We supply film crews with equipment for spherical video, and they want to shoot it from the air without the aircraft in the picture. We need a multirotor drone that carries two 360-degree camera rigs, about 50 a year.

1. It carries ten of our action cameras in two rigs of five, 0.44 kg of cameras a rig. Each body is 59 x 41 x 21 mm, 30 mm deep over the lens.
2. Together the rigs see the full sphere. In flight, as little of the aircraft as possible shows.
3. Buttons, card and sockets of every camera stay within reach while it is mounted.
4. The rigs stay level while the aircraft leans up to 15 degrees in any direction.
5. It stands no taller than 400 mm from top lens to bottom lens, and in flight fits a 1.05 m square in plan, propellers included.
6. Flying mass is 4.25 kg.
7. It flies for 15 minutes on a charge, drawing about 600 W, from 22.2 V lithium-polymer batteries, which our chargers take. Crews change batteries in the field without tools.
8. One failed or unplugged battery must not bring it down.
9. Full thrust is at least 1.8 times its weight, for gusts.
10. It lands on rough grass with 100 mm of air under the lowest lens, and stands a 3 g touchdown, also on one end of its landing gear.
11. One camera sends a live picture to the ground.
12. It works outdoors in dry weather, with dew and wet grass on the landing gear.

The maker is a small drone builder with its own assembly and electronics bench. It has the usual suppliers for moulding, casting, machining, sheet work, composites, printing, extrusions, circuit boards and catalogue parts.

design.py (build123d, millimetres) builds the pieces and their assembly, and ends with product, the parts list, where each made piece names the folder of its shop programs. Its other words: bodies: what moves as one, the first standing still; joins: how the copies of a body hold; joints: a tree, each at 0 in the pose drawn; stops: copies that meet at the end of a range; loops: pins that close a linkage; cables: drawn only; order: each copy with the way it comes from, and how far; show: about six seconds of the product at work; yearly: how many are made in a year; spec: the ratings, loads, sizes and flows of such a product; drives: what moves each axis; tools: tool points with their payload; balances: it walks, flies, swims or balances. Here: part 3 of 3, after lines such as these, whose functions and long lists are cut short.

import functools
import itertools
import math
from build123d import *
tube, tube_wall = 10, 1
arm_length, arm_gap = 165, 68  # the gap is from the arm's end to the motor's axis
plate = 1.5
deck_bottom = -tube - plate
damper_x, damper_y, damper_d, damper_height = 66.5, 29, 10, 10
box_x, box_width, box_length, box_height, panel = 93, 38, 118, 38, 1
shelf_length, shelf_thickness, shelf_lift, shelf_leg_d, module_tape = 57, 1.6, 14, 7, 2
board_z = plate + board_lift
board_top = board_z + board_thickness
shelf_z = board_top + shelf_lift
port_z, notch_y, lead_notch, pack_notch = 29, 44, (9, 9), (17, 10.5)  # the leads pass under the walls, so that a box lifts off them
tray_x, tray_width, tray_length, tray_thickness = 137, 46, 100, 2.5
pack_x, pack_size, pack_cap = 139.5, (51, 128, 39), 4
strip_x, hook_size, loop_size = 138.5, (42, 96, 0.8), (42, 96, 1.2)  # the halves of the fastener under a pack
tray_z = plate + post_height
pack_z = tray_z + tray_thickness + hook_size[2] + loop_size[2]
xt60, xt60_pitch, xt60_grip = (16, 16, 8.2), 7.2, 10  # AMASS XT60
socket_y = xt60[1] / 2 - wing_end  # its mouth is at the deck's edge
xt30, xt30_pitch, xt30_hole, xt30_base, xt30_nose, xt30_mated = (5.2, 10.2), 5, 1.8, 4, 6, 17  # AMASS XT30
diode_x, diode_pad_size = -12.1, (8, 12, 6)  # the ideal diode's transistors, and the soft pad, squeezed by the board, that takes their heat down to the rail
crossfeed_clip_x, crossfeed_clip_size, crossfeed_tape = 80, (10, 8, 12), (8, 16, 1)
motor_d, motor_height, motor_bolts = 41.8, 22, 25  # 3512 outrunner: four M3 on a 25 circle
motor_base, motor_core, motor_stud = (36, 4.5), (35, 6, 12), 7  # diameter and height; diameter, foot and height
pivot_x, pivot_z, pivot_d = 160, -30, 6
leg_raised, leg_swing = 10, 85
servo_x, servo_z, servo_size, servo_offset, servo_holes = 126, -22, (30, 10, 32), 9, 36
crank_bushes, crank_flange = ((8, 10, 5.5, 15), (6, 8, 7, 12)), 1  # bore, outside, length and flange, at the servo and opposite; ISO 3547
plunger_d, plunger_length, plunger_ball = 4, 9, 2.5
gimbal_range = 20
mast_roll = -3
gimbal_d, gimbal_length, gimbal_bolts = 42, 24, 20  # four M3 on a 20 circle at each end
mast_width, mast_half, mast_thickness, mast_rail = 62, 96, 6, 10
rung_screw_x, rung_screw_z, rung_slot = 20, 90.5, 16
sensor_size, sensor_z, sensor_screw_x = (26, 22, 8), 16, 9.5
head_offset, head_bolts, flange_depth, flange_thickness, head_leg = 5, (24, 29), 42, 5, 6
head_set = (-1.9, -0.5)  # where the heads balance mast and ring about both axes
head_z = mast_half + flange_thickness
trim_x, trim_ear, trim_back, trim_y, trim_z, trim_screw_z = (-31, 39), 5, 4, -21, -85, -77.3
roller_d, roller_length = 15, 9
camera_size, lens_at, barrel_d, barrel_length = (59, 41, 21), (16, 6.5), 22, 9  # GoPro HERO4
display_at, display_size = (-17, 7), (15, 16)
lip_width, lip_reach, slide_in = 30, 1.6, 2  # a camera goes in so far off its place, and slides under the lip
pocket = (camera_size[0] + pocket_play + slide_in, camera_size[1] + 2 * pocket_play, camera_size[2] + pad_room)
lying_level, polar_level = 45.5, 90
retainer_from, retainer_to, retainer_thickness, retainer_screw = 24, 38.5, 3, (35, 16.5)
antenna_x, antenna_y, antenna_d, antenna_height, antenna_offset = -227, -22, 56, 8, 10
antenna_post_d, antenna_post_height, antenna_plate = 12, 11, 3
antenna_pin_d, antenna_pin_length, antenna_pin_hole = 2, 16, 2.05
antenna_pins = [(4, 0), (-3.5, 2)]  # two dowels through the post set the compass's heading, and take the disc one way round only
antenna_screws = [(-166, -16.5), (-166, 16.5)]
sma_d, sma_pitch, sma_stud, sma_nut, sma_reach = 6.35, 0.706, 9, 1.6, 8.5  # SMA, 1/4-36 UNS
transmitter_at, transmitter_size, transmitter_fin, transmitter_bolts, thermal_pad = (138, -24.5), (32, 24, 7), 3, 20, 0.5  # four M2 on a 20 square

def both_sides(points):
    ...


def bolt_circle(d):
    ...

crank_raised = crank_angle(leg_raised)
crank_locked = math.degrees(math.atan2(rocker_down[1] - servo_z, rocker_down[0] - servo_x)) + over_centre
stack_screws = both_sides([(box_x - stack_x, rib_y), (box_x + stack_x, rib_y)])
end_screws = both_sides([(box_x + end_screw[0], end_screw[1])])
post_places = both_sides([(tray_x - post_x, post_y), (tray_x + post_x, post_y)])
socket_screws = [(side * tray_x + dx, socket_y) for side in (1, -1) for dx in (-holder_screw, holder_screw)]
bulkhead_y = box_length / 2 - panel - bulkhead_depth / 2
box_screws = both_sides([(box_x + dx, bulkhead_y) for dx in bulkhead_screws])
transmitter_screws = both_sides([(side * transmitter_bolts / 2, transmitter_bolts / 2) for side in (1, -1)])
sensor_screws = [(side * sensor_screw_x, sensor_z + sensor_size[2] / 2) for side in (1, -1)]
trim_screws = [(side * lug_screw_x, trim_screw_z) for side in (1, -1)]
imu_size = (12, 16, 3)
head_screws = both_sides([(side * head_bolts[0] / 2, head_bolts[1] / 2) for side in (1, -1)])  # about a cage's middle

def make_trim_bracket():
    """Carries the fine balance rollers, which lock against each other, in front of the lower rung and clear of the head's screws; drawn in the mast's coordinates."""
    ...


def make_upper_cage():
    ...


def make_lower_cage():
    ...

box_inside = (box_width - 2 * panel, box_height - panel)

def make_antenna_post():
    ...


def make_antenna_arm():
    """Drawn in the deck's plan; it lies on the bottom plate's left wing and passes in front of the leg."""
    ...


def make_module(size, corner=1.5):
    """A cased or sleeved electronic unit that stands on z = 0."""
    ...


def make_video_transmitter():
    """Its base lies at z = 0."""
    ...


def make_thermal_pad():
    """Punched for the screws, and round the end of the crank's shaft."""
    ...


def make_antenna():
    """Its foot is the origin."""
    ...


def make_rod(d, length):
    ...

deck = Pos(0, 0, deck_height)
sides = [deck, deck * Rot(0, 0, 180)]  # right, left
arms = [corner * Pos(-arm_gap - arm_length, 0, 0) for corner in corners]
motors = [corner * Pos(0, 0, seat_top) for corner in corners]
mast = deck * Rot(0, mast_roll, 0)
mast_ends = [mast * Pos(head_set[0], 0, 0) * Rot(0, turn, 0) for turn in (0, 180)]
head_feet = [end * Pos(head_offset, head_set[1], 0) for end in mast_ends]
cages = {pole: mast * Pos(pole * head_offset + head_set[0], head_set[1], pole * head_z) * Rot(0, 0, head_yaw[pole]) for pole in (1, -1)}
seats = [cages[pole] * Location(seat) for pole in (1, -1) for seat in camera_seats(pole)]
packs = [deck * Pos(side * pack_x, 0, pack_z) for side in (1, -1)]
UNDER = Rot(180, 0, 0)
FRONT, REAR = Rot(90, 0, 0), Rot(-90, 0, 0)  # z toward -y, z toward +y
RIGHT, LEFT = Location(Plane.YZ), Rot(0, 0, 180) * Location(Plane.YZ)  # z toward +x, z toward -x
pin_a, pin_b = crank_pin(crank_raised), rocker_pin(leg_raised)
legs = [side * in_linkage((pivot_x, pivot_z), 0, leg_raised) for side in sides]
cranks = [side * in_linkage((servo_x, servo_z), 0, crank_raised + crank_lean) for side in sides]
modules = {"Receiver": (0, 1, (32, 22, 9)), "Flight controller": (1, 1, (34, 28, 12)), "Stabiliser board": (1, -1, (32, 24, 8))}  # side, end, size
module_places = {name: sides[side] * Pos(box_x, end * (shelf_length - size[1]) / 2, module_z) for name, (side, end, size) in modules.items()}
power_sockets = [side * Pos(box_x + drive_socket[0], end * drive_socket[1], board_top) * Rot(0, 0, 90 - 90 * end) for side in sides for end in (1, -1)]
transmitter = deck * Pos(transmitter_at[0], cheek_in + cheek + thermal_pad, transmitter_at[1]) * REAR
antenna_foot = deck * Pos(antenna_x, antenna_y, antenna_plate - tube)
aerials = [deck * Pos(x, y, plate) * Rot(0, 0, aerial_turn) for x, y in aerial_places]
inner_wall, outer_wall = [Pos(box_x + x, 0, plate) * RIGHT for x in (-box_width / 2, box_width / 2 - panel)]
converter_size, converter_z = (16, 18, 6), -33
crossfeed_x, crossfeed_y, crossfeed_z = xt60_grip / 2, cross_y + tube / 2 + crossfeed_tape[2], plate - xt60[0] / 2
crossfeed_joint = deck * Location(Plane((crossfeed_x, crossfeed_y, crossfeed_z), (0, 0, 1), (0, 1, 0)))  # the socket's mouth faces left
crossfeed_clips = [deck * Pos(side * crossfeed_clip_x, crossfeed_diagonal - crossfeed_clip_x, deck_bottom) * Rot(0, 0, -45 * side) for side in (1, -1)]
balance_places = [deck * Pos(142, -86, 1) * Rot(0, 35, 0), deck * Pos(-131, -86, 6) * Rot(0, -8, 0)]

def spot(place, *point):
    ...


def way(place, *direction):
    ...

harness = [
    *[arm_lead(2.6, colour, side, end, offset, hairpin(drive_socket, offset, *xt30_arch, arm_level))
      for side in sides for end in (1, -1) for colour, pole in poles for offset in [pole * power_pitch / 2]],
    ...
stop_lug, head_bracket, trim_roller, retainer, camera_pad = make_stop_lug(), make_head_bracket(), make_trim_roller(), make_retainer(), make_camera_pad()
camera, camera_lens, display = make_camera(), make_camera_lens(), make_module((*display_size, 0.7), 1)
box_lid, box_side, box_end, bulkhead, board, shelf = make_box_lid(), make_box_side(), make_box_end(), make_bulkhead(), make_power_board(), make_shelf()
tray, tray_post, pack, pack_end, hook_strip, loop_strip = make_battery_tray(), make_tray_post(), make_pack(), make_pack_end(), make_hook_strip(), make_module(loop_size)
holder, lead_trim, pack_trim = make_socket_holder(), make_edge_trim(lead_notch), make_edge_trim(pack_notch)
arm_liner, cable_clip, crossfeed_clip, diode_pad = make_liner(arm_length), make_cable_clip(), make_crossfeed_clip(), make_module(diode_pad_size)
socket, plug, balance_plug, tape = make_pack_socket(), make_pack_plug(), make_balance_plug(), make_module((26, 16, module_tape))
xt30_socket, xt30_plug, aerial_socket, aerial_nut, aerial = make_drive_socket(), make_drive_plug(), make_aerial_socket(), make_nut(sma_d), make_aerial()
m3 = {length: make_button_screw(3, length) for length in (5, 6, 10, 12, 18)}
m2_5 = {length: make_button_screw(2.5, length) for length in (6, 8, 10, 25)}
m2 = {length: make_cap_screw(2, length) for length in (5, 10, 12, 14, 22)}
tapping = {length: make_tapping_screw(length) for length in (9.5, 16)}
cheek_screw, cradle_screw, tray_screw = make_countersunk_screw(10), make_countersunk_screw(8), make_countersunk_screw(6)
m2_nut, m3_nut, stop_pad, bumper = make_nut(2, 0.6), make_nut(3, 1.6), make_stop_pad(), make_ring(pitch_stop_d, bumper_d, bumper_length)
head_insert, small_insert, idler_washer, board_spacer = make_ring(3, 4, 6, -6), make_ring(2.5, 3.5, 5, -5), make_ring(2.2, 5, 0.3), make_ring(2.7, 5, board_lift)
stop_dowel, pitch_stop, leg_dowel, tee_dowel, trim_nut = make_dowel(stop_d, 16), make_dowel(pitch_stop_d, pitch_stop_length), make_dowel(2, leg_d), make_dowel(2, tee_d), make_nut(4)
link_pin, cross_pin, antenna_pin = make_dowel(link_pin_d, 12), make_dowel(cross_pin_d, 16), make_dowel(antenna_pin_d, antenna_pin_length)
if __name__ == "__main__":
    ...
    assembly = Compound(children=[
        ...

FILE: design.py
        mast * Pos(0, -(mast_thickness + sensor_size[1]) / 2, sensor_z + sensor_size[2] - 1.5) * UNDER * make_module(imu_size),  # Inertial sensor-1
        *[mast * Pos(x, 5 - mast_thickness / 2 - sensor_size[1], z) * FRONT * m2[22] for x, z in sensor_screws],  # Sensor screw
        mast * Pos(0, mast_thickness / 2, converter_z) * REAR * make_module(converter_size),  # Video converter-1
        *[end * Pos(0, 0, mast_half) * head_bracket for end in mast_ends],  # Head bracket
        *[mast_ends[0] * Pos(side * rung_screw_x, -mast_thickness / 2, rung_screw_z) * FRONT * m3[12] for side in (1, -1)],  # Upper rung screw
        *[mast_ends[1] * Pos(side * rung_screw_x, -mast_thickness / 2, rung_screw_z) * FRONT * m3[12] for side in (1, -1)],  # Lower rung screw
        mast * make_trim_bracket(),  # Trim bracket-1
        *[mast * Pos(x, -mast_thickness / 2 - trim_back, z) * FRONT * m3[10] for x, z in trim_screws],  # Trim screw
        mast * Pos(trim_x[0], trim_y, trim_z) * LEFT * make_rod(4, trim_x[1] - trim_x[0]),  # Trim rod-1
        *[mast * Pos(x, trim_y, trim_z) * turn * trim_nut for x, turn in ((trim_x[0] + trim_ear, RIGHT), (trim_x[1] - trim_ear, LEFT))],  # Trim nut
        *[mast * Pos(head_set[0] - head_offset + x, trim_y, trim_z) * RIGHT * trim_roller for x in (-roller_length, 0)],  # Trim roller
        cages[1] * make_upper_cage(),  # Upper cage-1
        cages[-1] * make_lower_cage(),  # Lower cage-1
        *[end * Pos(x, y, head_z) * UNDER * head_insert for end in head_feet for x, y in head_screws],  # Head insert
        *[end * Pos(x, y, mast_half) * UNDER * m3[10] for end in head_feet for x, y in head_screws],  # Head screw
        *[seat * Pos(0, 0, -pocket[2]) * camera_pad for seat in seats],  # Camera pad
        *[seat * camera for seat in seats],  # Camera
        *[seat * Pos(*lens_at, 0) * camera_lens for seat in seats],  # Camera lens
        *[seat * Pos(*display_at, -1) * display for seat in seats],  # Camera display
        *[seat * retainer for seat in seats],  # Retainer
        *[seat * Pos(x, y, 0) * small_insert for seat in seats for x, y in both_sides([retainer_screw])],  # Retainer insert
        *[seat * Pos(x, y, retainer_thickness) * m2_5[8] for seat in seats for x, y in both_sides([retainer_screw])],  # Retainer screw
        *[side * Pos(x, y, plate) * board_spacer for side in sides for x, y in stack_screws + end_screws],  # Board spacer
        *[side * Pos(box_x + diode_x, 0, 0) * diode_pad for side in sides],  # Diode pad
        *[side * Pos(box_x, 0, board_z) * board for side in sides],  # Power board
        *[side * Pos(x, y, board_top) * m2[10] for side in sides for x, y in end_screws],  # Board screw
        *[side * Pos(x, y, 0) * UNDER * m2_nut for side in sides for x, y in end_screws],  # Board nut
        *[place * xt30_socket for place in power_sockets],  # Drive socket
        *[place * Pos(0, 0, xt30_base) * xt30_plug for place in power_sockets],  # Drive plug
        *[side * Pos(box_x, 0, shelf_z) * shelf for side in sides],  # Shelf
        *[side * Pos(x, y, board_top) * UNDER * small_insert for side in sides for x, y in stack_screws],  # Shelf insert
        *[side * Pos(x, y, deck_bottom) * UNDER * m2_5[25] for side in sides for x, y in stack_screws],  # Stack screw
        *[place * Pos(0, 0, -module_tape) * tape for place in module_places.values()],  # Foam tape
        module_places["Receiver"] * make_module(modules["Receiver"][2]),  # Receiver-1
        transmitter * make_video_transmitter(),  # Video transmitter-1
        transmitter * Pos(0, 0, -thermal_pad) * make_thermal_pad(),  # Thermal pad-1
        *[transmitter * Pos(x, y, transmitter_size[2]) * m2[12] for x, y in transmitter_screws],  # Transmitter screw
        module_places["Flight controller"] * make_module(modules["Flight controller"][2]),  # Flight controller-1
        module_places["Stabiliser board"] * make_module(modules["Stabiliser board"][2]),  # Stabiliser board-1
        *[side * Pos(box_x, end * bulkhead_y, plate) * bulkhead for side in sides for end in (1, -1)],  # Bulkhead
        *[side * Pos(x, y, plate) * UNDER * small_insert for side in sides for x, y in box_screws],  # Box insert
        *[side * Pos(x, y, 0) * UNDER * m2_5[6] for side in sides for x, y in box_screws],  # Box screw
        *[side * wall * box_side for side in sides for wall in (inner_wall, outer_wall)],  # Box side
        *[side * wall * Pos(y, 0, 0) * lead_trim for side in sides for wall in (inner_wall, outer_wall) for y in (-notch_y, notch_y)],  # Lead trim
        *[side * outer_wall * pack_trim for side in sides],  # Pack lead trim
        *[side * Pos(box_x, y, plate) * FRONT * box_end for side in sides for y in (box_length / 2, panel - box_length / 2)],  # Box end
        *[side * Pos(box_x, 0, plate + box_inside[1]) * box_lid for side in sides],  # Box lid
        *[side * Pos(x, y, plate) * tray_post for side in sides for x, y in post_places],  # Tray post
        *[side * Pos(x, y, 0) * UNDER * m3[6] for side in sides for x, y in post_places],  # Post screw
        *[side * Pos(tray_x, 0, tray_z) * tray for side in sides],  # Battery tray
        *[side * Pos(x, y, tray_z + tray_thickness) * tray_screw for side in sides for x, y in post_places],  # Tray screw
        *[side * Pos(strip_x, 0, tray_z + tray_thickness) * hook_strip for side in sides],  # Hook strip
        *[side * Pos(strip_x, 0, pack_z - loop_size[2]) * loop_strip for side in sides],  # Loop strip
        *[place * pack for place in packs],  # Pack
        *[place * Rot(0, 0, turn) * Pos(0, pack_cap - pack_size[1] / 2, 0) * pack_end for place in packs for turn in (0, 180)],  # Pack end
        *[deck * Pos(side * tray_x, socket_y, plate) * socket for side in (1, -1)],  # Pack socket
        *[deck * Pos(side * tray_x, socket_y, plate) * holder for side in (1, -1)],  # Socket holder
        *[deck * Pos(x, y, 0) * UNDER * tapping[9.5] for x, y in socket_screws],  # Socket screw
        *[deck * Pos(side * tray_x, socket_y - xt60[1] / 2, plate + xt60[2] / 2) * plug for side in (1, -1)],  # Pack plug
        *[place * crossfeed_clip for place in crossfeed_clips],  # Crossfeed clip
        crossfeed_joint * Pos(-tube / 2 - crossfeed_z, 0, -crossfeed_tape[2]) * make_module(crossfeed_tape),  # Crossfeed tape-1
        crossfeed_joint * socket,  # Crossfeed socket-1
        crossfeed_joint * Pos(0, -xt60[1] / 2, xt60[2] / 2) * plug,  # Crossfeed plug-1
        *[place * balance_plug for place in balance_places],  # Balance plug
        *[place * aerial_socket for place in aerials],  # Aerial socket
        *[place * Pos(0, 0, -plate) * UNDER * aerial_nut for place in aerials],  # Aerial nut
        aerials[0] * Pos(0, 0, -sma_stud) * aerial,  # Radio aerial-1
        aerials[1] * Pos(0, 0, -sma_stud) * aerial,  # Video aerial-1
        deck * Pos(0, 0, -tube) * make_antenna_arm(),  # Antenna arm-1
        *[deck * Pos(x, y, deck_bottom) * UNDER * m3[10] for x, y in antenna_screws],  # Antenna arm screw
        *[deck * Pos(x, y, antenna_plate - tube) * m3_nut for x, y in antenna_screws],  # Antenna arm nut
        antenna_foot * make_antenna_post(),  # Antenna post-1
        *[antenna_foot * Pos(x, y, (antenna_post_height - antenna_pin_length) / 2) * antenna_pin for x, y in antenna_pins],  # Antenna pin
        deck * Pos(antenna_x, antenna_y, -tube) * UNDER * m3[18],  # Antenna screw-1
        antenna_foot * Pos(0, 0, antenna_post_height) * make_antenna(),  # Antenna-1
    ])


# ---------------------------------------------------------------- product

def copies(piece, count, of=0):
    """The names of a piece's copies; with `of`, those of that repeat of the unit, counted from 0."""
    return [f"{piece}-{of * count + k + 1}" for k in range(count)]


def put(names, source=None, travel=40):
    return {"put": [names] if isinstance(names, str) else names, **({"from": list(source), "travel": travel} if source else {})}


def made(name, material, finish):
    return {name: {"folder": name.lower().replace(" ", "_"), "material": material, "finish": finish}}


def tapped(d, pitch, places, z, depth, male=False, **more):
    return [{"male": male, "d": d, "pitch": pitch, "from": [x, y, z], "to": [x, y, z + depth], **more} for x, y in places]


def unit(name, finish, grams, material="ABS", **more):
    return {"bought": name, "finish": finish, "material": material, "grams": grams, **more}


UP, DOWN, FORE, AFT = (0, 0, 1), (0, 0, -1), (0, -1, 0), (0, 1, 0)
CARBON, ANODISED, NYLON = "#26262c plastic", "#202026 anodised", "#2b2b31 plastic"
ROTOR_MOTOR = "brushless outrunner motor 3512, 460 rpm/V, 0.11 ohm, 22.2 V 500 W, 15 A and 25 A peak, 12 slots, 14 magnets, two 684 ball bearings"
CCW_MOTOR, CW_MOTOR = f"{ROTOR_MOTOR}, CCW with right-hand M6 stud", f"{ROTOR_MOTOR}, CW with left-hand M6 stud"
GIMBAL_MOTOR = "direct-drive gimbal motor 42 x 24, 12 V 2 A, 0.3 N m peak, 6 mm hollow shaft, 14 mm centring recess, two ball bearings, magnetic encoder"
SERVO = "retract servo 30 x 10 x 32, 5 V 1.5 A, 180 degrees, steel spur gears 270:1, potentiometer, ball bearings, 0.6 N m"
CAMERA = "action camera 4K, 59 x 41 x 21, with its own lithium-ion battery 3.8 V 1160 mAh and a 64 GB card"
PACK = "lithium-polymer battery pack 6S 22.2 V 4000 mAh 25C, with balance lead"
STRIP = "self-adhesive mushroom-hook and loop fastener, cut to 42 x 96"
XT60 = "XT60 connector pair, 30 A, 60 A peak"
SIDES = ("right", "left")
ROTORS = ("rear right rotor", "rear left rotor", "front left rotor", "front right rotor")
STATORS, BELLS = [[f"{('Motor', 'CW motor')[k % 2]} {part}-{k // 2 + 1}" for k in range(4)] for part in ("stator", "bell")]

pieces = {}
for name in ("Top plate", "Bottom plate", "Box lid", "Box side", "Box end", "Battery tray", "Antenna arm"):
    pieces |= made(name, "phenolic laminate", CARBON)
for name in ("Arm", "Cross tube", "Leg tube", "Skid"):
    pieces |= made(name, "aluminium 6061-T6", ANODISED)
pieces |= made("Mast", "aluminium 6061-T6", ANODISED)
for name in ("Side rail", "Arm clamp", "Retract bracket", "Trunnion", "Crank", "Link", "Motor cradle", "Idler cradle", "Motor cheek", "Idler cheek", "Front bar", "Rear bar",
             "Motor spacer", "Roll axle", "Head bracket", "Antenna post"):
    pieces |= made(name, "aluminium 6061-T6", ANODISED)
for name in ("Pod", "Pod cover", "Tee", "Stop lug", "Sensor case", "Trim bracket", "Upper cage", "Lower cage", "Retainer", "Bulkhead", "Shelf", "Socket holder"):
    pieces |= made(name, "PA12", NYLON)
for name in ("Crank shaft", "Pitch axle"):
    pieces |= made(name, "stainless steel 303", "stainless steel")
pieces |= made("Tray post", "aluminium 6061-T6", "aluminium") | made("Motor plate", "aluminium 6061-T6", "aluminium")
pieces |= made("Leg bush", "phosphor bronze", "bronze") | made("Link bush", "phosphor bronze", "bronze") | made("Camera pad", "foam", "black foam") | made("Power board", "FR4", "green")
pieces |= made("Trim roller", "free-cutting steel 11SMnPb30", "blackened steel")
pieces["Trim roller"]["threads"] = tapped(4, 0.7, [(0, 0)], 0, roller_length)
pieces |= {f"{name} lens": {"folder": "lamp_lens", "material": "resin", "finish": finish} for name, finish in (("Red", "#d8382c plastic"), ("Green", "#7fd07a plastic"))}
# Every machine screw, and both trim nuts, take medium thread-locker.
pieces |= {name: {"bought": size, "finish": "blackened steel"} for size, names in {
    "ISO7380 M3x5": ["Damper screw"], "ISO7380 M3x6": ["Top screw", "Bottom screw", "Post screw"],
    "ISO7380 M3x10": ["Motor screw", "Cradle screw", "Head screw", "Antenna arm screw"], "ISO7380 M3x12": ["Upper rung screw", "Lower rung screw"], "ISO7380 M3x18": ["Retract screw"],
    "ISO7380 M2.5x6": ["Box screw"], "ISO7380 M2.5x8": ["Retainer screw"], "ISO7380 M2.5x10": ["Clamp screw"], "ISO7380 M2.5x25": ["Stack screw"],
    "ISO4762 M2x5": ["Idler screw"], "ISO4762 M2x10": ["Board screw"], "ISO4762 M2x12": ["Transmitter screw"], "ISO4762 M2x14": ["Servo screw"], "ISO4762 M2x22": ["Sensor screw"], "ISO4762 M2.5x10": ["Ring screw"],
    "ISO4762 M3x14": ["Roll rotor screw"], "ISO4762 M3x25": ["Roll stator screw"], "ISO10642 M3x6": ["Tray screw"], "ISO10642 M3x8": ["Pitch stator screw"], "ISO10642 M3x10": ["Pitch rotor screw"],
    "TAPPING 2.2x9.5": ["Pod screw", "Socket screw"], "TAPPING 2.2x16": ["Lug screw"], "ISO10511 M2": ["Board nut"], "ISO10511 M3": ["Antenna arm nut"],
    "ISO4032 M4": ["Trim nut"], "ISO7089 M2": ["Idler washer"], "DIN137 M3": ["Motor washer"]}.items() for name in names}
# Nothing magnetic stands beside the compass, and the legs' pivots get wet.
pieces |= {name: {"bought": size, "finish": "stainless steel"} for name, size in {"Antenna screw": "ISO7380 M3x18", "Antenna pin": "ISO2338 2x16", "Leg pin": "ISO2338 6x26"}.items()}
pieces |= {name: {"bought": size} for name, size in {
    "Trim screw": "ISO7380 M3x10", "Trim rod": "ROD M4x70", "Stop dowel": "ISO2338 3x16", "Link pin": "ISO2338 3x12", "Crank pin": "ISO2338 2x16", "Pitch stop": "ISO2338 4x16",
    "Leg dowel": "ISO2338 2x12", "Tee dowel": "ISO2338 2x16", "Head insert": "INSERT M3x6", "Box insert": "INSERT M2.5x5", "Shelf insert": "INSERT M2.5x5", "Retainer insert": "INSERT M2.5x5",
    "Idler inner ring": "BEARING 684", "Idler outer ring": "BEARING 684", "Stop pad": "FOOT 8x2"}.items()}
# Each propeller's thread runs against its rotation, so that all four tighten in flight and none fits the wrong motor.
for motor, name, hand, thread in (("Motor", CCW_MOTOR, "CCW", {}), ("CW motor", CW_MOTOR, "CW", {"left": True})):
    pieces |= {f"{motor} stator": unit(name, "#2a2a2e paint", 71, "steel", threads=tapped(3, 0.5, bolt_circle(motor_bolts), 0, motor_base[1])),
               f"{motor} bell": unit(name, "#232328 paint", 49, "steel", threads=tapped(6, 1, [(0, 0)], motor_height, motor_stud, True, **thread)),
               f"Propeller {hand}": unit(f"propeller 14 x 4.8 inch, {hand}, self-tightening hub with {'left' if thread else 'right'}-hand M6 thread", "#3a3a42 plastic", 21, "PA6-GF30",
                                         threads=tapped(6, 1, [(0, 0)], 0, motor_stud + 1, **thread))}
pieces |= {
    "Speed controller": unit("brushless speed controller 6S 22.2 V 30 A, with current limit, no active braking, finned aluminium heat sink and lamp output", ANODISED, 17, "aluminium"),
    "Lamp": unit("LED lamp module 5 V 0.5 W", "white plastic", 1),
    "Servo case": unit(SERVO, "#1c1c20 paint", 28, "aluminium"),
    "Servo output": unit(SERVO, "steel", 2, "steel"), "Servo spacer": unit("aluminium spacer 4 x 2.2 x 6", "aluminium", 0.15, "aluminium"),
    **{f"{size} crank bush": unit("wrapped flanged bush {} x {} x {}, flange {}, PTFE-lined steel".format(*bush), "steel", 2, "steel") for size, bush in zip(("Large", "Small"), crank_bushes)},
    "Plunger": unit("ball spring plunger M4 x 9, acetal ball 2.5, stroke 0.8, 12 to 18 N", "stainless steel", 0.6, "stainless steel", threads=tapped(plunger_d, 0.7, [(0, 0)], -0.2, -plunger_length, True)),
    "Skid cap": unit("rubber end cap for 8 mm tube", "#2b2b31 rubber", 3, "rubber EPDM"),
    "Damper": unit("rubber vibration damper 10 x 10, M3 at both ends", "black rubber", 2, "rubber NR",
                   threads=tapped(3, 0.5, [(0, 0)], damper_height / 2, -4.2) + tapped(3, 0.5, [(0, 0)], -damper_height / 2, 4.2)),
    "Gimbal stator": unit(GIMBAL_MOTOR, "#2a2a2e paint", 58, "steel", threads=tapped(3, 0.5, bolt_circle(gimbal_bolts), 0, 5)),
    "Gimbal rotor": unit(GIMBAL_MOTOR, "#232328 paint", 50, "steel", threads=tapped(3, 0.5, bolt_circle(gimbal_bolts), gimbal_length, -5.5)),
    "Inertial sensor": unit("inertial sensor module, three gyros and three accelerometers, 5 V 20 mA", "green plastic", 1),
    "Video converter": unit("HDMI video converter module 5 V 0.5 W, self-adhesive", "black plastic", 4),
    "Camera": unit(CAMERA, "#c4c4ca paint", 78), "Camera lens": unit(CAMERA, "#121216 plastic", 8, "glass"), "Camera display": unit(CAMERA, "#6f7775 plastic", 0.4, "glass"),
    "Board spacer": unit("nylon spacer 5 x 2.7 x 4", "white plastic", 0.1, "PA6"),
    **{name: unit(f"self-adhesive rubber edge trim for a 1 mm panel, {length} long", "black rubber", 0.1, "rubber EPDM") for name, length in (("Lead trim", 25), ("Pack lead trim", 36))},
    "Arm liner": unit(f"silicone cable sleeving 9 x 0.3, {arm_length} long", "black rubber", 1.5, "silicone"),
    "Cable clip": unit("self-adhesive cable clip for 4 mm", "black plastic", 0.3, "PA6"),
    "Crossfeed clip": unit("self-adhesive cable clip for a flat cable 7 x 4 mm", "black plastic", 0.6, "PA6"),
    "Crossfeed tape": unit("double-sided foam tape 16 x 8 x 1", "black foam", 0.1, "foam"),
    "Diode pad": unit("thermal pad 12 x 8 x 6, soft silicone gap filler, 3 W/m K, self-adhesive", "grey rubber", 1.6, "silicone"),
    "Pitch bumper": unit("rubber tube 4 x 8, 70 Shore A, 10 long", "black rubber", 0.5, "rubber EPDM"),
    "Thermal pad": unit("thermal pad 32 x 24 x 0.5, silicone on glass cloth, 3 W/m K, self-adhesive", "grey rubber", 0.8, "silicone"),
    "Foam tape": unit("double-sided foam tape 26 x 16 x 2", "grey foam", 0.3, "foam"),
    "Receiver": unit("radio receiver 2.4 GHz, 5 V 0.1 A, serial output with failsafe", "black plastic", 9),
    "Video transmitter": unit("HD video transmitter 5.8 GHz, 22.2 V (3S to 6S) 3 W, finned aluminium case", ANODISED, 18, "aluminium"),
    "Flight controller": unit("flight controller with gyros, accelerometers, barometer, inputs for two packs' volts and amps, and a current limit for each, 5 V 1.5 W", "#c0281e plastic", 22),
    "Stabiliser board": unit("two-axis brushless gimbal controller, 22.2 V (3S to 6S), 2.5 A for each 12 V motor", "black plastic", 10),
    "Hook strip": unit(STRIP, "black plastic", 2, "PA6"), "Loop strip": unit(STRIP, "black plastic", 2, "PA6"),
    "Pack": unit(PACK, "#c8c8d0 paint", 540, "PET"), "Pack end": unit(PACK, "#303038 plastic", 10, "PET"),
    "Pack socket": unit(XT60, "black plastic", 5, "PA6"), "Pack plug": unit(XT60, "#8c2430 plastic", 4, "PA6"),
    "Crossfeed socket": unit(XT60, "black plastic", 5, "PA6"), "Crossfeed plug": unit(XT60, "black plastic", 4, "PA6"),
    "Drive socket": unit("XT30 socket for a board, 15 A, 30 A peak", "yellow plastic", 1, "PA6"), "Drive plug": unit("XT30 plug for a lead, 15 A, 30 A peak", "yellow plastic", 1, "PA6"),
    "Aerial socket": unit("SMA bulkhead jack, right angle, with coaxial lead", "brass", 4, "brass", threads=tapped(sma_d, sma_pitch, [(0, 0)], 0, -sma_stud, True)),
    "Aerial nut": unit("SMA panel nut 1/4-36", "brass", 0.4, "brass", threads=tapped(sma_d, sma_pitch, [(0, 0)], 0, sma_nut)),
    **{f"{name} aerial": unit(f"stub aerial {band} GHz, SMA", "black plastic", 4, threads=tapped(sma_d, sma_pitch, [(0, 0)], 0, 5)) for name, band in (("Radio", 2.4), ("Video", 5.8))},
    "Balance plug": unit("JST XH plug, seven ways", "white plastic", 1, "PA6"),
    "Antenna": unit("GNSS antenna and compass disc 56 mm, 5 V 0.1 A, M3 foot with two locating holes", "#b9b9c2 plastic", 28, threads=tapped(3, 0.5, [(0, 0)], 0, 5.5)),
}

bodies = {"frame": ["Bottom plate-1"]}
bodies |= {name: [BELLS[k], f"Propeller {('CCW', 'CW')[k % 2]}-{k // 2 + 1}"] for k, name in enumerate(ROTORS)}
for k, side in enumerate(SIDES):
    bodies[f"{side} crank"] = [f"{name}-{k + 1}" for name in ("Servo output", "Crank", "Crank shaft", "Crank pin")] + [f"Link pin-{2 * k + 1}"]
    bodies[f"{side} link"] = [f"Link-{k + 1}"] + copies("Link bush", 2, k)
    bodies[f"{side} leg"] = ([f"{name}-{k + 1}" for name in ("Trunnion", "Leg pin", "Leg tube", "Leg dowel", "Tee", "Tee dowel", "Skid")] + copies("Skid cap", 2, k)
                             + [f"Link pin-{2 * k + 2}"])
bodies["gimbal ring"] = (["Gimbal rotor-1", "Gimbal stator-2", "Motor cheek-1", "Idler cheek-1", "Pitch axle-1", "Front bar-1", "Rear bar-1", "Motor spacer-1", "Idler outer ring-1",
                          "Idler inner ring-2", "Idler washer-2", "Idler screw-2"] + copies("Pitch stop", 2) + copies("Pitch bumper", 2)
                         + copies("Pitch rotor screw", 4) + copies("Ring screw", 4) + copies("Roll stator screw", 4))
bodies["mast"] = ["Gimbal rotor-2"] + [copy for name, count in {
    "Mast": 1, "Roll axle": 1, "Idler inner ring": 1, "Idler washer": 1, "Idler screw": 1, "Roll rotor screw": 4, "Stop lug": 2, "Lug screw": 2, "Stop pad": 2, "Sensor case": 1,
    "Inertial sensor": 1, "Sensor screw": 2, "Video converter": 1, "Head bracket": 2, "Upper rung screw": 2, "Lower rung screw": 2, "Trim bracket": 1, "Trim rod": 1, "Trim nut": 2,
    "Trim roller": 2, "Upper cage": 1, "Lower cage": 1, "Head insert": 8, "Head screw": 8, "Camera pad": 10, "Camera": 10, "Camera lens": 10, "Camera display": 10, "Retainer": 10,
    "Trim screw": 2, "Retainer insert": 20, "Retainer screw": 20}.items() for copy in copies(name, count)]

CAGES, LENSES = ("Upper cage-1", "Lower cage-1"), copies("Red lens", 2) + copies("Green lens", 2)
joins = [["Inertial sensor-1", "Sensor case-1", "glue"], ["Video converter-1", "Mast-1", "glue"], ["Pitch axle-1", "Idler cheek-1", "press"],
         ["Idler outer ring-1", "Front bar-1", "glue"], ["Idler outer ring-2", "Idler cradle-1", "press"], *[[stop, "Idler cheek-1", "press"] for stop in copies("Pitch stop", 2)]]
joins += [["Thermal pad-1", "Video transmitter-1", "glue"], *[[f"{name}-1", f"Foam tape-{k + 1}", "glue"] for k, name in enumerate(modules)],
          *[[f"Foam tape-{k + 1}", f"Shelf-{side + 1}", "glue"] for k, (side, *_) in enumerate(modules.values())]]
joins += [["Crossfeed tape-1", "Cross tube-1", "glue"], ["Crossfeed socket-1", "Crossfeed tape-1", "glue"]]
joins += [[f"Camera {glass}-{n}", f"Camera-{n}", "glue"] for glass in ("lens", "display") for n in range(1, len(seats) + 1)]
for k in range(4):
    n = k + 1
    joins += [[f"Arm-{n}", f"Arm clamp-{n}", "clamp"], [f"Arm-{n}", f"Pod cover-{n}", "clamp"], [f"Speed controller-{n}", f"Pod cover-{n}", "glue"], [f"Lamp-{n}", f"Pod-{n}", "glue"],
              [LENSES[k], f"Pod-{n}", "glue"], [f"Arm liner-{n}", f"Arm-{n}", "glue"], [f"Drive socket-{n}", f"Power board-{k // 2 + 1}", "solder"], [f"Drive plug-{n}", f"Drive socket-{n}", "press"],
              [f"Box end-{n}", f"Bulkhead-{n}", "glue"], [f"Box lid-{k // 2 + 1}", f"Bulkhead-{n}", "glue"],
              *[[wall, f"Bulkhead-{n}", "glue"] for wall in copies("Box side", 2, k // 2)], *[[insert, f"Bulkhead-{n}", "press"] for insert in copies("Box insert", 4, k // 2)[k % 2::2]],
              [f"Link bush-{n}", f"Link-{k // 2 + 1}", "press"], [f"Link pin-{n}", f"{('Crank', 'Trunnion')[k % 2]}-{k // 2 + 1}", "press"],
              [f"Leg bush-{n}", f"Retract bracket-{k // 2 + 1}", "press"], [f"Skid cap-{n}", f"Skid-{k // 2 + 1}", "press"]]
for k in range(2):
    n = k + 1
    joins += [*[[f"Cross tube-{n}", holder, "glue"] for holder in ("Side rail-1", "Side rail-2", "Bottom plate-1")], [f"Crank pin-{n}", f"Crank shaft-{n}", "press"],
              *[[f"{size} crank bush-{n}", f"Retract bracket-{n}", "press"] for size in ("Large", "Small")], *[[insert, f"Shelf-{n}", "press"] for insert in copies("Shelf insert", 4, k)],
              [f"Leg pin-{n}", f"Trunnion-{n}", "press"], [f"Antenna pin-{n}", "Antenna post-1", "press"], [f"Pitch bumper-{n}", f"Pitch stop-{n}", "glue"], [f"Cable clip-{n}", "Cross tube-2", "glue"],
              [f"Crossfeed clip-{n}", "Bottom plate-1", "glue"], [f"Diode pad-{n}", f"Side rail-{n}", "glue"],
              [f"Stop dowel-{n}", f"Retract bracket-{n}", "press"], [f"Leg tube-{n}", f"Trunnion-{n}", "glue"], [f"Leg dowel-{n}", f"Trunnion-{n}", "glue"],
              [f"Tee-{n}", f"Leg tube-{n}", "glue"], [f"Tee dowel-{n}", f"Tee-{n}", "glue"], [f"Skid-{n}", f"Tee-{n}", "glue"], [f"Stop pad-{n}", f"Stop lug-{n}", "glue"],
              *[[cap, f"Pack-{n}", "glue"] for cap in copies("Pack end", 2, k)], [f"Hook strip-{n}", f"Battery tray-{n}", "glue"], [f"Loop strip-{n}", f"Pack-{n}", "glue"],
              *[[trim, f"Box side-{2 * k + 1 + (i > 1)}", "glue"] for i, trim in enumerate([*copies("Lead trim", 4, k), f"Pack lead trim-{n}"])],
              *[[insert, CAGES[k], "press"] for insert in copies("Head insert", 4, k) + copies("Retainer insert", 10, k)], *[[pad, CAGES[k], "glue"] for pad in copies("Camera pad", 5, k)]]

crank_travel = round(crank_locked - crank_raised, 1)
joints = [{"name": name, "type": "hinge", "on": "frame", "moves": name, "at": spot(motor, 0, 0, 10), "axis": [0, 0, (1, -1)[k % 2]]} for k, (name, motor) in enumerate(zip(ROTORS, motors))]
loops = []
for side, place in zip(SIDES, sides):
    joints += [{"name": f"{side} leg", "type": "hinge", "on": "frame", "moves": f"{side} leg", "at": spot(place, pivot_x, 0, pivot_z), "axis": way(place, *AFT), "range": [0, leg_swing], "lifted": True},
               {"name": f"{side} retract", "type": "hinge", "on": "frame", "moves": f"{side} crank", "at": spot(place, servo_x, 0, servo_z), "axis": way(place, *FORE), "range": [0, crank_travel], "lifted": True},
               {"name": f"{side} link", "type": "hinge", "on": f"{side} crank", "moves": f"{side} link", "at": spot(place, pin_a[0], 0, pin_a[1]), "axis": way(place, *FORE)}]
    loops.append({"between": [f"{side} link", f"{side} leg"], "at": spot(place, pin_b[0], 0, pin_b[1]), "axis": way(place, *FORE)})
joints += [{"name": "mast pitch", "type": "hinge", "on": "frame", "moves": "gimbal ring", "at": spot(deck, 0, 0, 0), "axis": [1, 0, 0], "range": [-gimbal_range, gimbal_range]},
           {"name": "mast roll", "type": "hinge", "on": "gimbal ring", "moves": "mast", "at": spot(deck, 0, 0, 0), "axis": [0, 1, 0], "range": [-gimbal_range - mast_roll, gimbal_range - mast_roll]}]


def arm_steps(k):
    n = k + 1
    return [{"group": f"tube {n}", "steps": [put(f"Arm-{n}"), put(f"Arm liner-{n}", way(arms[k], 1, 0, 0), arm_length + 10)]},
            {"group": f"cover {n}", "steps": [put(f"Pod cover-{n}"), put(f"Speed controller-{n}", UP)]},
            {"group": f"arm {n}", "steps": [put(f"Pod-{n}"), put([STATORS[k], BELLS[k]], UP), put(f"Motor plate-{n}", DOWN), put(copies("Motor washer", 4, k), DOWN), put(copies("Motor screw", 4, k), DOWN),
                                            put(f"Lamp-{n}", DOWN), put(LENSES[k], DOWN), put(f"@tube {n}", DOWN), put(f"@cover {n}", DOWN), put(copies("Pod screw", 4, k), DOWN)]},
            put(f"@arm {n}", UP), put(f"Arm clamp-{n}", UP), put(copies("Clamp screw", 4, k), UP)]


def retract_steps(k):
    n, front, rear, along = k + 1, way(sides[k], *FORE), way(sides[k], *AFT), way(legs[k], 1, 0, 0)
    return [{"group": f"link {n}", "steps": [put(f"Link-{n}"), put(copies("Link bush", 2, k), front)]},
            {"group": f"linkage {n}", "steps": [put(f"Trunnion-{n}"), put(f"@link {n}", way(legs[k], -1, 0, 0)),
                                                put(f"Link pin-{2 * k + 2}", front), put(f"Crank-{n}", way(cranks[k], -1, 0, 0)), put(f"Link pin-{2 * k + 1}", front)]},
            {"group": f"retract {n}", "steps": [put(f"Retract bracket-{n}"), {"put": [f"Small crank bush-{n}"], "path": [way(sides[k], 0, -7, 0), [0, 0, -30]]},
                                                {"put": [f"Large crank bush-{n}"], "path": [way(sides[k], 0, 6, 0), [0, 0, -30]]}, put(f"Stop dowel-{n}", rear),
                                                *[{"put": [bush], "path": [way(sides[k], 0, y, 0), [0, 0, -20]]} for bush, y in zip(copies("Leg bush", 2, k), (-6, 6))],
                                                put(f"@linkage {n}", DOWN), put(f"Leg pin-{n}", front),
                                                put(f"Crank shaft-{n}", front), put(f"Crank pin-{n}", way(cranks[k], 1, 0, 0)), put(f"Plunger-{n}", way(sides[k], -1, 0, 0)),
                                                put(copies("Servo spacer", 2, k), front), put([f"Servo case-{n}", f"Servo output-{n}"], front), put(copies("Servo screw", 2, k), front)]},
            put(f"@retract {n}", DOWN), put(copies("Retract screw", 4, k), UP),
            {"group": f"leg {n}", "steps": [put(f"Tee-{n}"), put(f"Skid-{n}", front, 170), put(f"Skid cap-{2 * k + 1}", front), put(f"Skid cap-{2 * k + 2}", rear),
                                            put(f"Leg tube-{n}", [-v for v in along]), put(f"Tee dowel-{n}", front)]},
            put(f"@leg {n}", along), put(f"Leg dowel-{n}", front)]


def head_steps(k):
    outward = way(mast_ends[k], *UP)
    inward = [-v for v in outward]
    steps = [put(CAGES[k]), put(copies("Head insert", 4, k), inward), put(f"Head bracket-{k + 1}", inward), put(copies("Head screw", 4, k), inward)]
    for i in range(5 * k, 5 * k + 5):
        view = way(seats[i], *UP)
        steps += [put(copies("Retainer insert", 2, i), view), put(f"Camera pad-{i + 1}", view),
                  {"put": [f"{name}-{i + 1}" for name in ("Camera", "Camera lens", "Camera display")], "path": [way(seats[i], slide_in - 0.2, 0, 0), way(seats[i], 0, 0, 40)]},
                  put(f"Retainer-{i + 1}", view), put(copies("Retainer screw", 2, i), view)]
    return [{"group": f"head {k + 1}", "steps": steps}, put(f"@head {k + 1}", outward), put(copies(("Upper rung screw", "Lower rung screw")[k], 2), FORE)]

def box_steps(k):
    n, outward, inward = k + 1, way(sides[k], 1, 0, 0), way(sides[k], -1, 0, 0)
    shelved = {f"Foam tape-{i + 1}": f"{name}-1" for i, (name, (side, *_)) in enumerate(modules.items()) if side == k}
    return [{"group": f"board {n}", "steps": [put(f"Power board-{n}"), put(copies("Drive socket", 2, k), UP)]},
            {"group": f"shelf {n}", "steps": [put(f"Shelf-{n}"), put(copies("Shelf insert", 4, k), DOWN)]},
            put(f"Diode pad-{n}", UP), put(copies("Board spacer", 6, k), UP), put(f"@board {n}", UP), put(copies("Board screw", 2, k), UP), put(copies("Board nut", 2, k), DOWN),
            put(copies("Drive plug", 2, k), UP), put(f"@shelf {n}", UP), put(copies("Stack screw", 4, k), DOWN),
            put(list(shelved), UP), put(list(shelved.values()), UP),
            {"group": f"inner wall {n}", "steps": [put(f"Box side-{2 * k + 1}"), put(copies("Lead trim", 2, 2 * k), DOWN)]},
            {"group": f"outer wall {n}", "steps": [put(f"Box side-{2 * k + 2}"), put([*copies("Lead trim", 2, 2 * k + 1), f"Pack lead trim-{n}"], DOWN)]},
            {"group": f"box {n}", "steps": [put(f"Box lid-{n}"), put(copies("Bulkhead", 2, k), DOWN), put(copies("Box insert", 4, k), DOWN), put(f"Box end-{2 * k + 1}", way(sides[k], *AFT)),
                                            put(f"Box end-{2 * k + 2}", way(sides[k], *FORE)), put(f"@inner wall {n}", inward), put(f"@outer wall {n}", outward)]},
            put(f"@box {n}", UP, 50), put(copies("Box screw", 4, k), DOWN),
            put(f"Battery tray-{n}", UP), put(copies("Tray screw", 4, k), UP), put([f"Hook strip-{n}", f"Loop strip-{n}"], UP)]


MAST_LEFT, MAST_UP, MAST_DOWN = way(mast, -1, 0, 0), way(mast, *UP), way(mast, *DOWN)
gimbal_steps = [
    {"group": "sensor", "steps": [put("Sensor case-1"), put("Inertial sensor-1", MAST_DOWN)]},
    {"group": "pitch drive", "steps": [put(["Gimbal stator-1", "Gimbal rotor-1"]), put("Motor cheek-1", (1, 0, 0)), put(copies("Pitch rotor screw", 4), (1, 0, 0)),
                                       put("Motor cradle-1", (-1, 0, 0)), put(copies("Pitch stator screw", 4), (-1, 0, 0))]},
    {"group": "idler bearing", "steps": [put("Idler cradle-1"), put(["Idler inner ring-2", "Idler outer ring-2"], (1, 0, 0))]},
    {"group": "pitch idler", "steps": [put("Idler cheek-1"), put(["Pitch axle-1", *copies("Pitch stop", 2)], (1, 0, 0)), put(copies("Pitch bumper", 2), (1, 0, 0)), put("@idler bearing", (1, 0, 0)),
                                       put("Idler washer-2", (1, 0, 0)), put("Idler screw-2", (1, 0, 0))]},
    {"group": "gimbal", "steps": [
        put("Mast-1"), put(["Gimbal stator-2", "Gimbal rotor-2"], AFT), put("Roll axle-1", FORE), put(copies("Roll rotor screw", 4), FORE, 50), put("@sensor", FORE), put(copies("Sensor screw", 2), FORE),
        put("Video converter-1", AFT), put(copies("Stop lug", 2), MAST_LEFT), put(copies("Lug screw", 2), FORE), put("Stop pad-1", MAST_DOWN, 10), put("Stop pad-2", MAST_UP, 10),
        put("Motor spacer-1", AFT), put("Rear bar-1", AFT), put(copies("Roll stator screw", 4), AFT), put(["@pitch drive"], FORE, 100), put(["@pitch idler"], FORE, 100), put(copies("Ring screw", 2, 1), AFT),
        put("Front bar-1", FORE), put(["Idler inner ring-1", "Idler outer ring-1"], FORE), put(copies("Ring screw", 2), FORE), put("Idler washer-1", FORE), put("Idler screw-1", FORE)]},
    put(copies("Damper", 4), UP), put(copies("Damper screw", 4), DOWN), put("@gimbal", UP, 130), put(copies("Cradle screw", 4), UP)]

order = [
    put("Bottom plate-1"), put(copies("Side rail", 2), UP), put(copies("Bottom screw", 10), DOWN), put(copies("Cross tube", 2), UP), put(copies("Cable clip", 2), AFT),
    *[step for k in range(4) for step in arm_steps(k)],
    put("Top plate-1", UP), put(copies("Top screw", 4), UP), put(copies("Aerial socket", 2), UP), put(copies("Aerial nut", 2), DOWN),
    put(copies("Pack socket", 2), UP), put(copies("Socket holder", 2), UP), put(copies("Socket screw", 4), DOWN), put(copies("Tray post", 8), UP), put(copies("Post screw", 8), DOWN),
    *retract_steps(0), *retract_steps(1),
    {"group": "transmitter", "steps": [put("Video transmitter-1"), put("Thermal pad-1", FORE)]}, put("@transmitter", DOWN), put(copies("Transmitter screw", 4), AFT),
    {"group": "post", "steps": [put("Antenna post-1"), put(copies("Antenna pin", 2), UP)]},
    put("Antenna arm-1", UP), put(copies("Antenna arm screw", 2), DOWN), put(copies("Antenna arm nut", 2), UP), put("@post", UP), put("Antenna-1", UP), put("Antenna screw-1", DOWN),
    *gimbal_steps, *box_steps(0), *box_steps(1),
    put(copies("Crossfeed clip", 2), DOWN), put("Crossfeed tape-1", AFT), put("Crossfeed socket-1", AFT), {"put": ["Crossfeed plug-1"], "path": [[-8, 0, 0], [0, 30, 0]]},
    *head_steps(0), *head_steps(1),
    {"group": "trim", "steps": [put("Trim bracket-1"), put(copies("Trim nut", 2), FORE), put("Trim roller-1", FORE), put("Trim roller-2", FORE), put("Trim rod-1", MAST_LEFT, 80)]},
    put("@trim", FORE), put(copies("Trim screw", 2), FORE), put(["Radio aerial-1", "Video aerial-1"], DOWN),
    *[put([f"Pack-{k + 1}", *copies("Pack end", 2, k)], UP, 50) for k in range(2)], put(copies("Pack plug", 2), FORE), put(copies("Balance plug", 2), UP),
    put(copies("Propeller CCW", 2) + copies("Propeller CW", 2), UP)]


def flight(seconds, turns, **moves):
    return {"move": {name: 360 * turns for name in ROTORS} | {name.replace("_", " "): value for name, value in moves.items()}, "seconds": seconds, "steady": True}


product = {
    "name": "Camera drone", "yearly": 50, "pieces": pieces, "bodies": bodies, "joins": joins, "joints": joints, "loops": loops, "order": order, "balances": True,
    "tools": [{"on": cage, "at": spot(cages[pole], 0, 0, pole * lying_level), "payload_kg": 0.44} for cage, pole in zip(CAGES, (1, -1))],
    "stops": [{"joint": f"{side} retract", "at": crank_travel, "between": [f"Link-{k + 1}", f"Stop dowel-{k + 1}"]} for k, side in enumerate(SIDES)],
    "drives": [*[{"joint": name, "by": [STATORS[k], BELLS[k]], "rated": 0.3, "peak": 0.5, "speed": 39600} for k, name in enumerate(ROTORS)],
               *[{"joint": f"{side} retract", "by": [f"Servo case-{k + 1}", f"Servo output-{k + 1}"], "rated": 0.3, "peak": 0.6, "speed": 40} for k, side in enumerate(SIDES)],
               *[{"joint": name, "by": [f"Gimbal stator-{k + 1}", f"Gimbal rotor-{k + 1}"], "rated": 0.2, "peak": 0.3, "speed": 120} for k, name in enumerate(("mast pitch", "mast roll"))]],
    # Supply rails
    #   22.2 V bus, for all four rotors: each 6S pack feeds it through its XT60, 12 AWG leads, and 60 A of fuses, a shunt and an ideal diode on its side's power board,
    #     with 14 A in hover and 42 A at full thrust. The diodes let no current run from one pack into the other, and keep an open XT60 dead.
    #     The crossfeed, a 12 AWG pair with an XT60, joins the two boards' buses, so that either pack alone flies the aircraft: 28 A in hover, and 26 A at most in the crossfeed.
    #     The flight controller reads the volts and amps of both packs ahead of their diodes: it arms only with both on and charged, holds each to 50 A,
    #     and lands by the lower one, or at once if one drops out. A balance charger guards them on the ground.
    #   22.2 V behind a 3 A fuse, on a JST XH: stabiliser board (left; 48 W with both motors at peak, 2.2 A) or video transmitter (right).
    #   5 V, 3 A on each board: flight controller with GNSS disc (left) or receiver (right).
    #   A second 5 V, 3 A on each board: its retract servo alone.
    # Loads
    #   Rotor motors: three phase leads from the 30 A speed controller in each pod; it also feeds the lamp.
    #     It limits its motor to 25 A: 0.5 N m, 6,600 rpm and 23 N of thrust down to 21 V, for 20 A from the bus; hover takes 12 N and 6.5 A.
    #     It lets the rotor coast down and doesn't brake it, as the diodes take no current back.
    #     Its 16 AWG pair (XT30, 30 A of fuses) and signal lead (JST GH) run through the arm, and end in the pod on bullet plugs that pass through it.
    #   Retract servos: a three-core lead to a JST PH under their side's board. Each has its own channel of the flight controller, with its own end points,
    #     which take up the spline's 14.4 degree steps; the legs come down when the link is lost.
    #   Gimbal motors with their encoders, and the inertial sensor: a lead each to the stabiliser board, with a free arch over each axis that it crosses.
    #   Lower rear camera: HDMI lead to the converter, and a lead with the same arches to the video transmitter, which feeds it.
    #     Each camera has its own cell, and is charged and read in its pocket.
    #   Receiver and video transmitter: a coaxial lead each to an SMA jack in the right wing.
    #   Motor pulses, gear pulse, volts, amps and receiver signal pass between the boards on a 13-way JST GH lead that is wired end for end.
    #     It is laid in with its plugs on, under the boxes' walls and in two clips behind the front cross tube.
    #   Leads to the gimbal motors, sensor, modules, cameras and balance plugs, and that between the boards, have more cores than are drawn; small plugs and ties are left out
    # Stop: radio disarm cuts the four drives; pulling the two pack plugs cuts everything.
    "cables": harness,
    "show": [flight(1, 3, mast_roll=18), flight(1.2, 7, mast_roll=-14, mast_pitch=16), flight(1.2, 11, mast_roll=-mast_roll, mast_pitch=-16),
             flight(2, 17, mast_pitch=0, right_retract=crank_travel, left_retract=crank_travel), flight(1.6, 22, right_retract=0, left_retract=0, mast_roll=0)],
    "spec": {"grams": 4250, "volts": 22.2, "watts": 600, "run_hours": 0.25, "size": [None, None, 400],
             "loads": [{"on": stator, "newtons": 23.2, "way": [0, 0, 1]} for stator in STATORS]},  # full thrust
}
